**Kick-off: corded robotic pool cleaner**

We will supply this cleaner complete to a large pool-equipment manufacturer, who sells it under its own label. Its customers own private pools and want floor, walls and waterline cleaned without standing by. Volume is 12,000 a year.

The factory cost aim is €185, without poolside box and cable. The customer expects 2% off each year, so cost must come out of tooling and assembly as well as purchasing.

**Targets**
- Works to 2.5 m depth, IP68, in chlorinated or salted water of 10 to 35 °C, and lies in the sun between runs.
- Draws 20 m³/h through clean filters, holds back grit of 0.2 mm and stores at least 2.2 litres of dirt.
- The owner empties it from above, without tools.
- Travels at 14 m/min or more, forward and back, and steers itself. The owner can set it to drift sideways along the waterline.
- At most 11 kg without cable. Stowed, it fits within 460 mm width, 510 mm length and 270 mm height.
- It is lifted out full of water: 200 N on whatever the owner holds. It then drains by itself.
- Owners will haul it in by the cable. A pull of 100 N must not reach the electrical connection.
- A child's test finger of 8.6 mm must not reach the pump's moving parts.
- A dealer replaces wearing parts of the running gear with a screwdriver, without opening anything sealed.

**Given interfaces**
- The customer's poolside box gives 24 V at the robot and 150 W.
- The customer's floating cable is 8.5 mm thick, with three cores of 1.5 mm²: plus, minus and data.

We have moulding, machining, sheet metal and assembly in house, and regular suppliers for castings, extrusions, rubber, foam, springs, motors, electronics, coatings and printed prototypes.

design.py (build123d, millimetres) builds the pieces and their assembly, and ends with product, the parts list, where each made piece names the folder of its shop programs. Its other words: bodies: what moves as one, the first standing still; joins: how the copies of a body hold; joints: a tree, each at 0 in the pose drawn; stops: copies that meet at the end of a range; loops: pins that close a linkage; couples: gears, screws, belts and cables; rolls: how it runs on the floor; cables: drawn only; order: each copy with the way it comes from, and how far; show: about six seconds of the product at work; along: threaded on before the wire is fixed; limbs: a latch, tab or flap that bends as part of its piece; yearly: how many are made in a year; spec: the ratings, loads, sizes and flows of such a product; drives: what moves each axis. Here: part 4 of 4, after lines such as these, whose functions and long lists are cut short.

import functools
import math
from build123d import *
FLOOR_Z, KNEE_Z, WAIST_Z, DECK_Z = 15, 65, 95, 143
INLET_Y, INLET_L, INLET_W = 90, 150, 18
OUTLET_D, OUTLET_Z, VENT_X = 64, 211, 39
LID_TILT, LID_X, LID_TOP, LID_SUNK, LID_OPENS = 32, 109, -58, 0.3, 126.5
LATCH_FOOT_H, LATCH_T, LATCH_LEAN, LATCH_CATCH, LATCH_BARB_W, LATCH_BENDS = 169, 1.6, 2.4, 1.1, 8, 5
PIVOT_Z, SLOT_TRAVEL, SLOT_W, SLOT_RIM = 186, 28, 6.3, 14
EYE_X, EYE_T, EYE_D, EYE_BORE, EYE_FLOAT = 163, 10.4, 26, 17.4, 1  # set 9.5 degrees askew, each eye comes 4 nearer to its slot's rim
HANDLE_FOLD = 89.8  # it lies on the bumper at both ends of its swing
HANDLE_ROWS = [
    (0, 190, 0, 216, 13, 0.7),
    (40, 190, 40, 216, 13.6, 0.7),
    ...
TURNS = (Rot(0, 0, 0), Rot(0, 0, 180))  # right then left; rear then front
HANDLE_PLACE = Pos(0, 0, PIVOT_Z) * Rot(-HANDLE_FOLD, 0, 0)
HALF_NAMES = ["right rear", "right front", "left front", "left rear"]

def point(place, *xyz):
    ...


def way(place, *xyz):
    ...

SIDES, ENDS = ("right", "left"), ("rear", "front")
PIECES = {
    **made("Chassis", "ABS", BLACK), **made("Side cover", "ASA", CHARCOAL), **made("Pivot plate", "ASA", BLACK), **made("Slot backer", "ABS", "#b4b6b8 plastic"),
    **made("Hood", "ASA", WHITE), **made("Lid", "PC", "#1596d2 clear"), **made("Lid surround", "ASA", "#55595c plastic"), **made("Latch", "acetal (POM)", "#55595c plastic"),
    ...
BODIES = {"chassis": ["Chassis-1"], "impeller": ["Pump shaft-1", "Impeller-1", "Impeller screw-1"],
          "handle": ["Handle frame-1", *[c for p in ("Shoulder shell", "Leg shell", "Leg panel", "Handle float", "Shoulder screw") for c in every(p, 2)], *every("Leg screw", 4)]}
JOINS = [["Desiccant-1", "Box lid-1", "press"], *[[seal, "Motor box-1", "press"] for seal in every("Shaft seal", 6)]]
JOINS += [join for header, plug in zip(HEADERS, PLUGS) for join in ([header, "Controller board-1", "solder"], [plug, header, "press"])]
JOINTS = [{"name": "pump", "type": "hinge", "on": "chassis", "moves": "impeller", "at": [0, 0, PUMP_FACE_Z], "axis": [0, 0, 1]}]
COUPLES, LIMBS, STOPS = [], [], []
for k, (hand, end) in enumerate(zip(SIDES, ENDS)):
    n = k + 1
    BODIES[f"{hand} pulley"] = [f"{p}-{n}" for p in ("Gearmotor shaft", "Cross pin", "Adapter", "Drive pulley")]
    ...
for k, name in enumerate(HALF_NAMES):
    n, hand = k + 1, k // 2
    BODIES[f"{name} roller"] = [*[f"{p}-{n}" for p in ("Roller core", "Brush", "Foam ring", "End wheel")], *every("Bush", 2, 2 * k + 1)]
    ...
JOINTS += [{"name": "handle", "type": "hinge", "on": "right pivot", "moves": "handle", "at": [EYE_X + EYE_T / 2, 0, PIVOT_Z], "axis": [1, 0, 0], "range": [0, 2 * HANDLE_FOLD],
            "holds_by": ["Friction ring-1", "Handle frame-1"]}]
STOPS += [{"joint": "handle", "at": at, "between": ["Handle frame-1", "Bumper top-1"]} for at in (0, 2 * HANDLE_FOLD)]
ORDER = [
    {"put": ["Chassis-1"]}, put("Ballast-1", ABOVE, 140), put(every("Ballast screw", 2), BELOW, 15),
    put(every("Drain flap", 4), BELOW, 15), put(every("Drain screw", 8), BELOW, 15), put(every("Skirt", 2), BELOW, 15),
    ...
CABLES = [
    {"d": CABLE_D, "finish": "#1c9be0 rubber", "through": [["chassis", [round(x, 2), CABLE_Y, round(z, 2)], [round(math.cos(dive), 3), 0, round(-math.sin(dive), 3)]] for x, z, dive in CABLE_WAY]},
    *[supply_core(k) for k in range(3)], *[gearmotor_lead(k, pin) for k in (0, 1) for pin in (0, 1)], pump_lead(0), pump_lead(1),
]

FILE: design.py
product = {
    "name": "Robotic pool cleaner",
    "yearly": 12000,
    "pieces": PIECES,
    "bodies": BODIES,
    "joins": JOINS,
    "joints": JOINTS,
    "stops": STOPS,
    "loops": [{"between": ["handle", "left pivot"], "at": [-EYE_X - EYE_T / 2, 0, PIVOT_Z], "axis": [1, 0, 0]}],
    "couples": COUPLES,
    "limbs": LIMBS,
    # a gearmotor gives 1.6 N m for each ampere, so 2.4 at its bridge's limit of 1.5 A; the pump's peak is what the supply can feed
    "drives": [*[{"joint": f"{hand} drive", "by": [f"Gearmotor-{k + 1}", f"Gearmotor shaft-{k + 1}"], "rated": 1.27, "peak": 2.4, "speed": 49 * 6} for k, hand in enumerate(SIDES)],
               {"joint": "pump", "by": ["Pump motor-1", "Pump shaft-1"], "rated": 0.17, "peak": 0.3, "speed": 2850 * 6}],
    "rolls": {"along": [0, -1, 0], "wheels": [[f"{name} roller", f"Foam ring-{k + 1}"] for k, name in enumerate(HALF_NAMES)], "driven_by": "right front roller"},
    "cables": CABLES,
    "order": ORDER,
    "show": [{"move": {"handle": HANDLE_FOLD, "pump": 720}, "seconds": 1},
             {"move": {"right drive": 360, "left drive": 360, "pump": 2880}, "seconds": 2, "steady": True},
             {"move": {"right drive": 0, "left drive": 0, "pump": 5040}, "seconds": 2, "steady": True},
             {"move": {"front latch": LATCH_BENDS}, "seconds": 0.2}, {"move": {"front lid": LID_OPENS}, "seconds": 0.8}, {"move": {"front basket": 120}, "seconds": 0.8}],
    "spec": {"grams": 9500, "size": [416, None, None], "volts": 24, "watts": 150, "ip": 68,
             "loads": [{"in": "Motor box-1", "bar": 0.25}, {"on": "Handle frame-1", "newtons": 200, "way": way(HANDLE_PLACE, 0, 0, 1), "at": point(HANDLE_PLACE, 0, 0, HANDLE_ROWS[0][1])}],  # 2.5 m deep; lifted out full
             "flows": [{"of": "water", "bar": 0.05, "in": point(turn, 0, INLET_Y, FLOOR_Z + 1), "out": [0, 0, OUTLET_Z + 10], "open": {f"{end} inlet": 60}} for turn, end in zip(TURNS, ENDS)]},
}
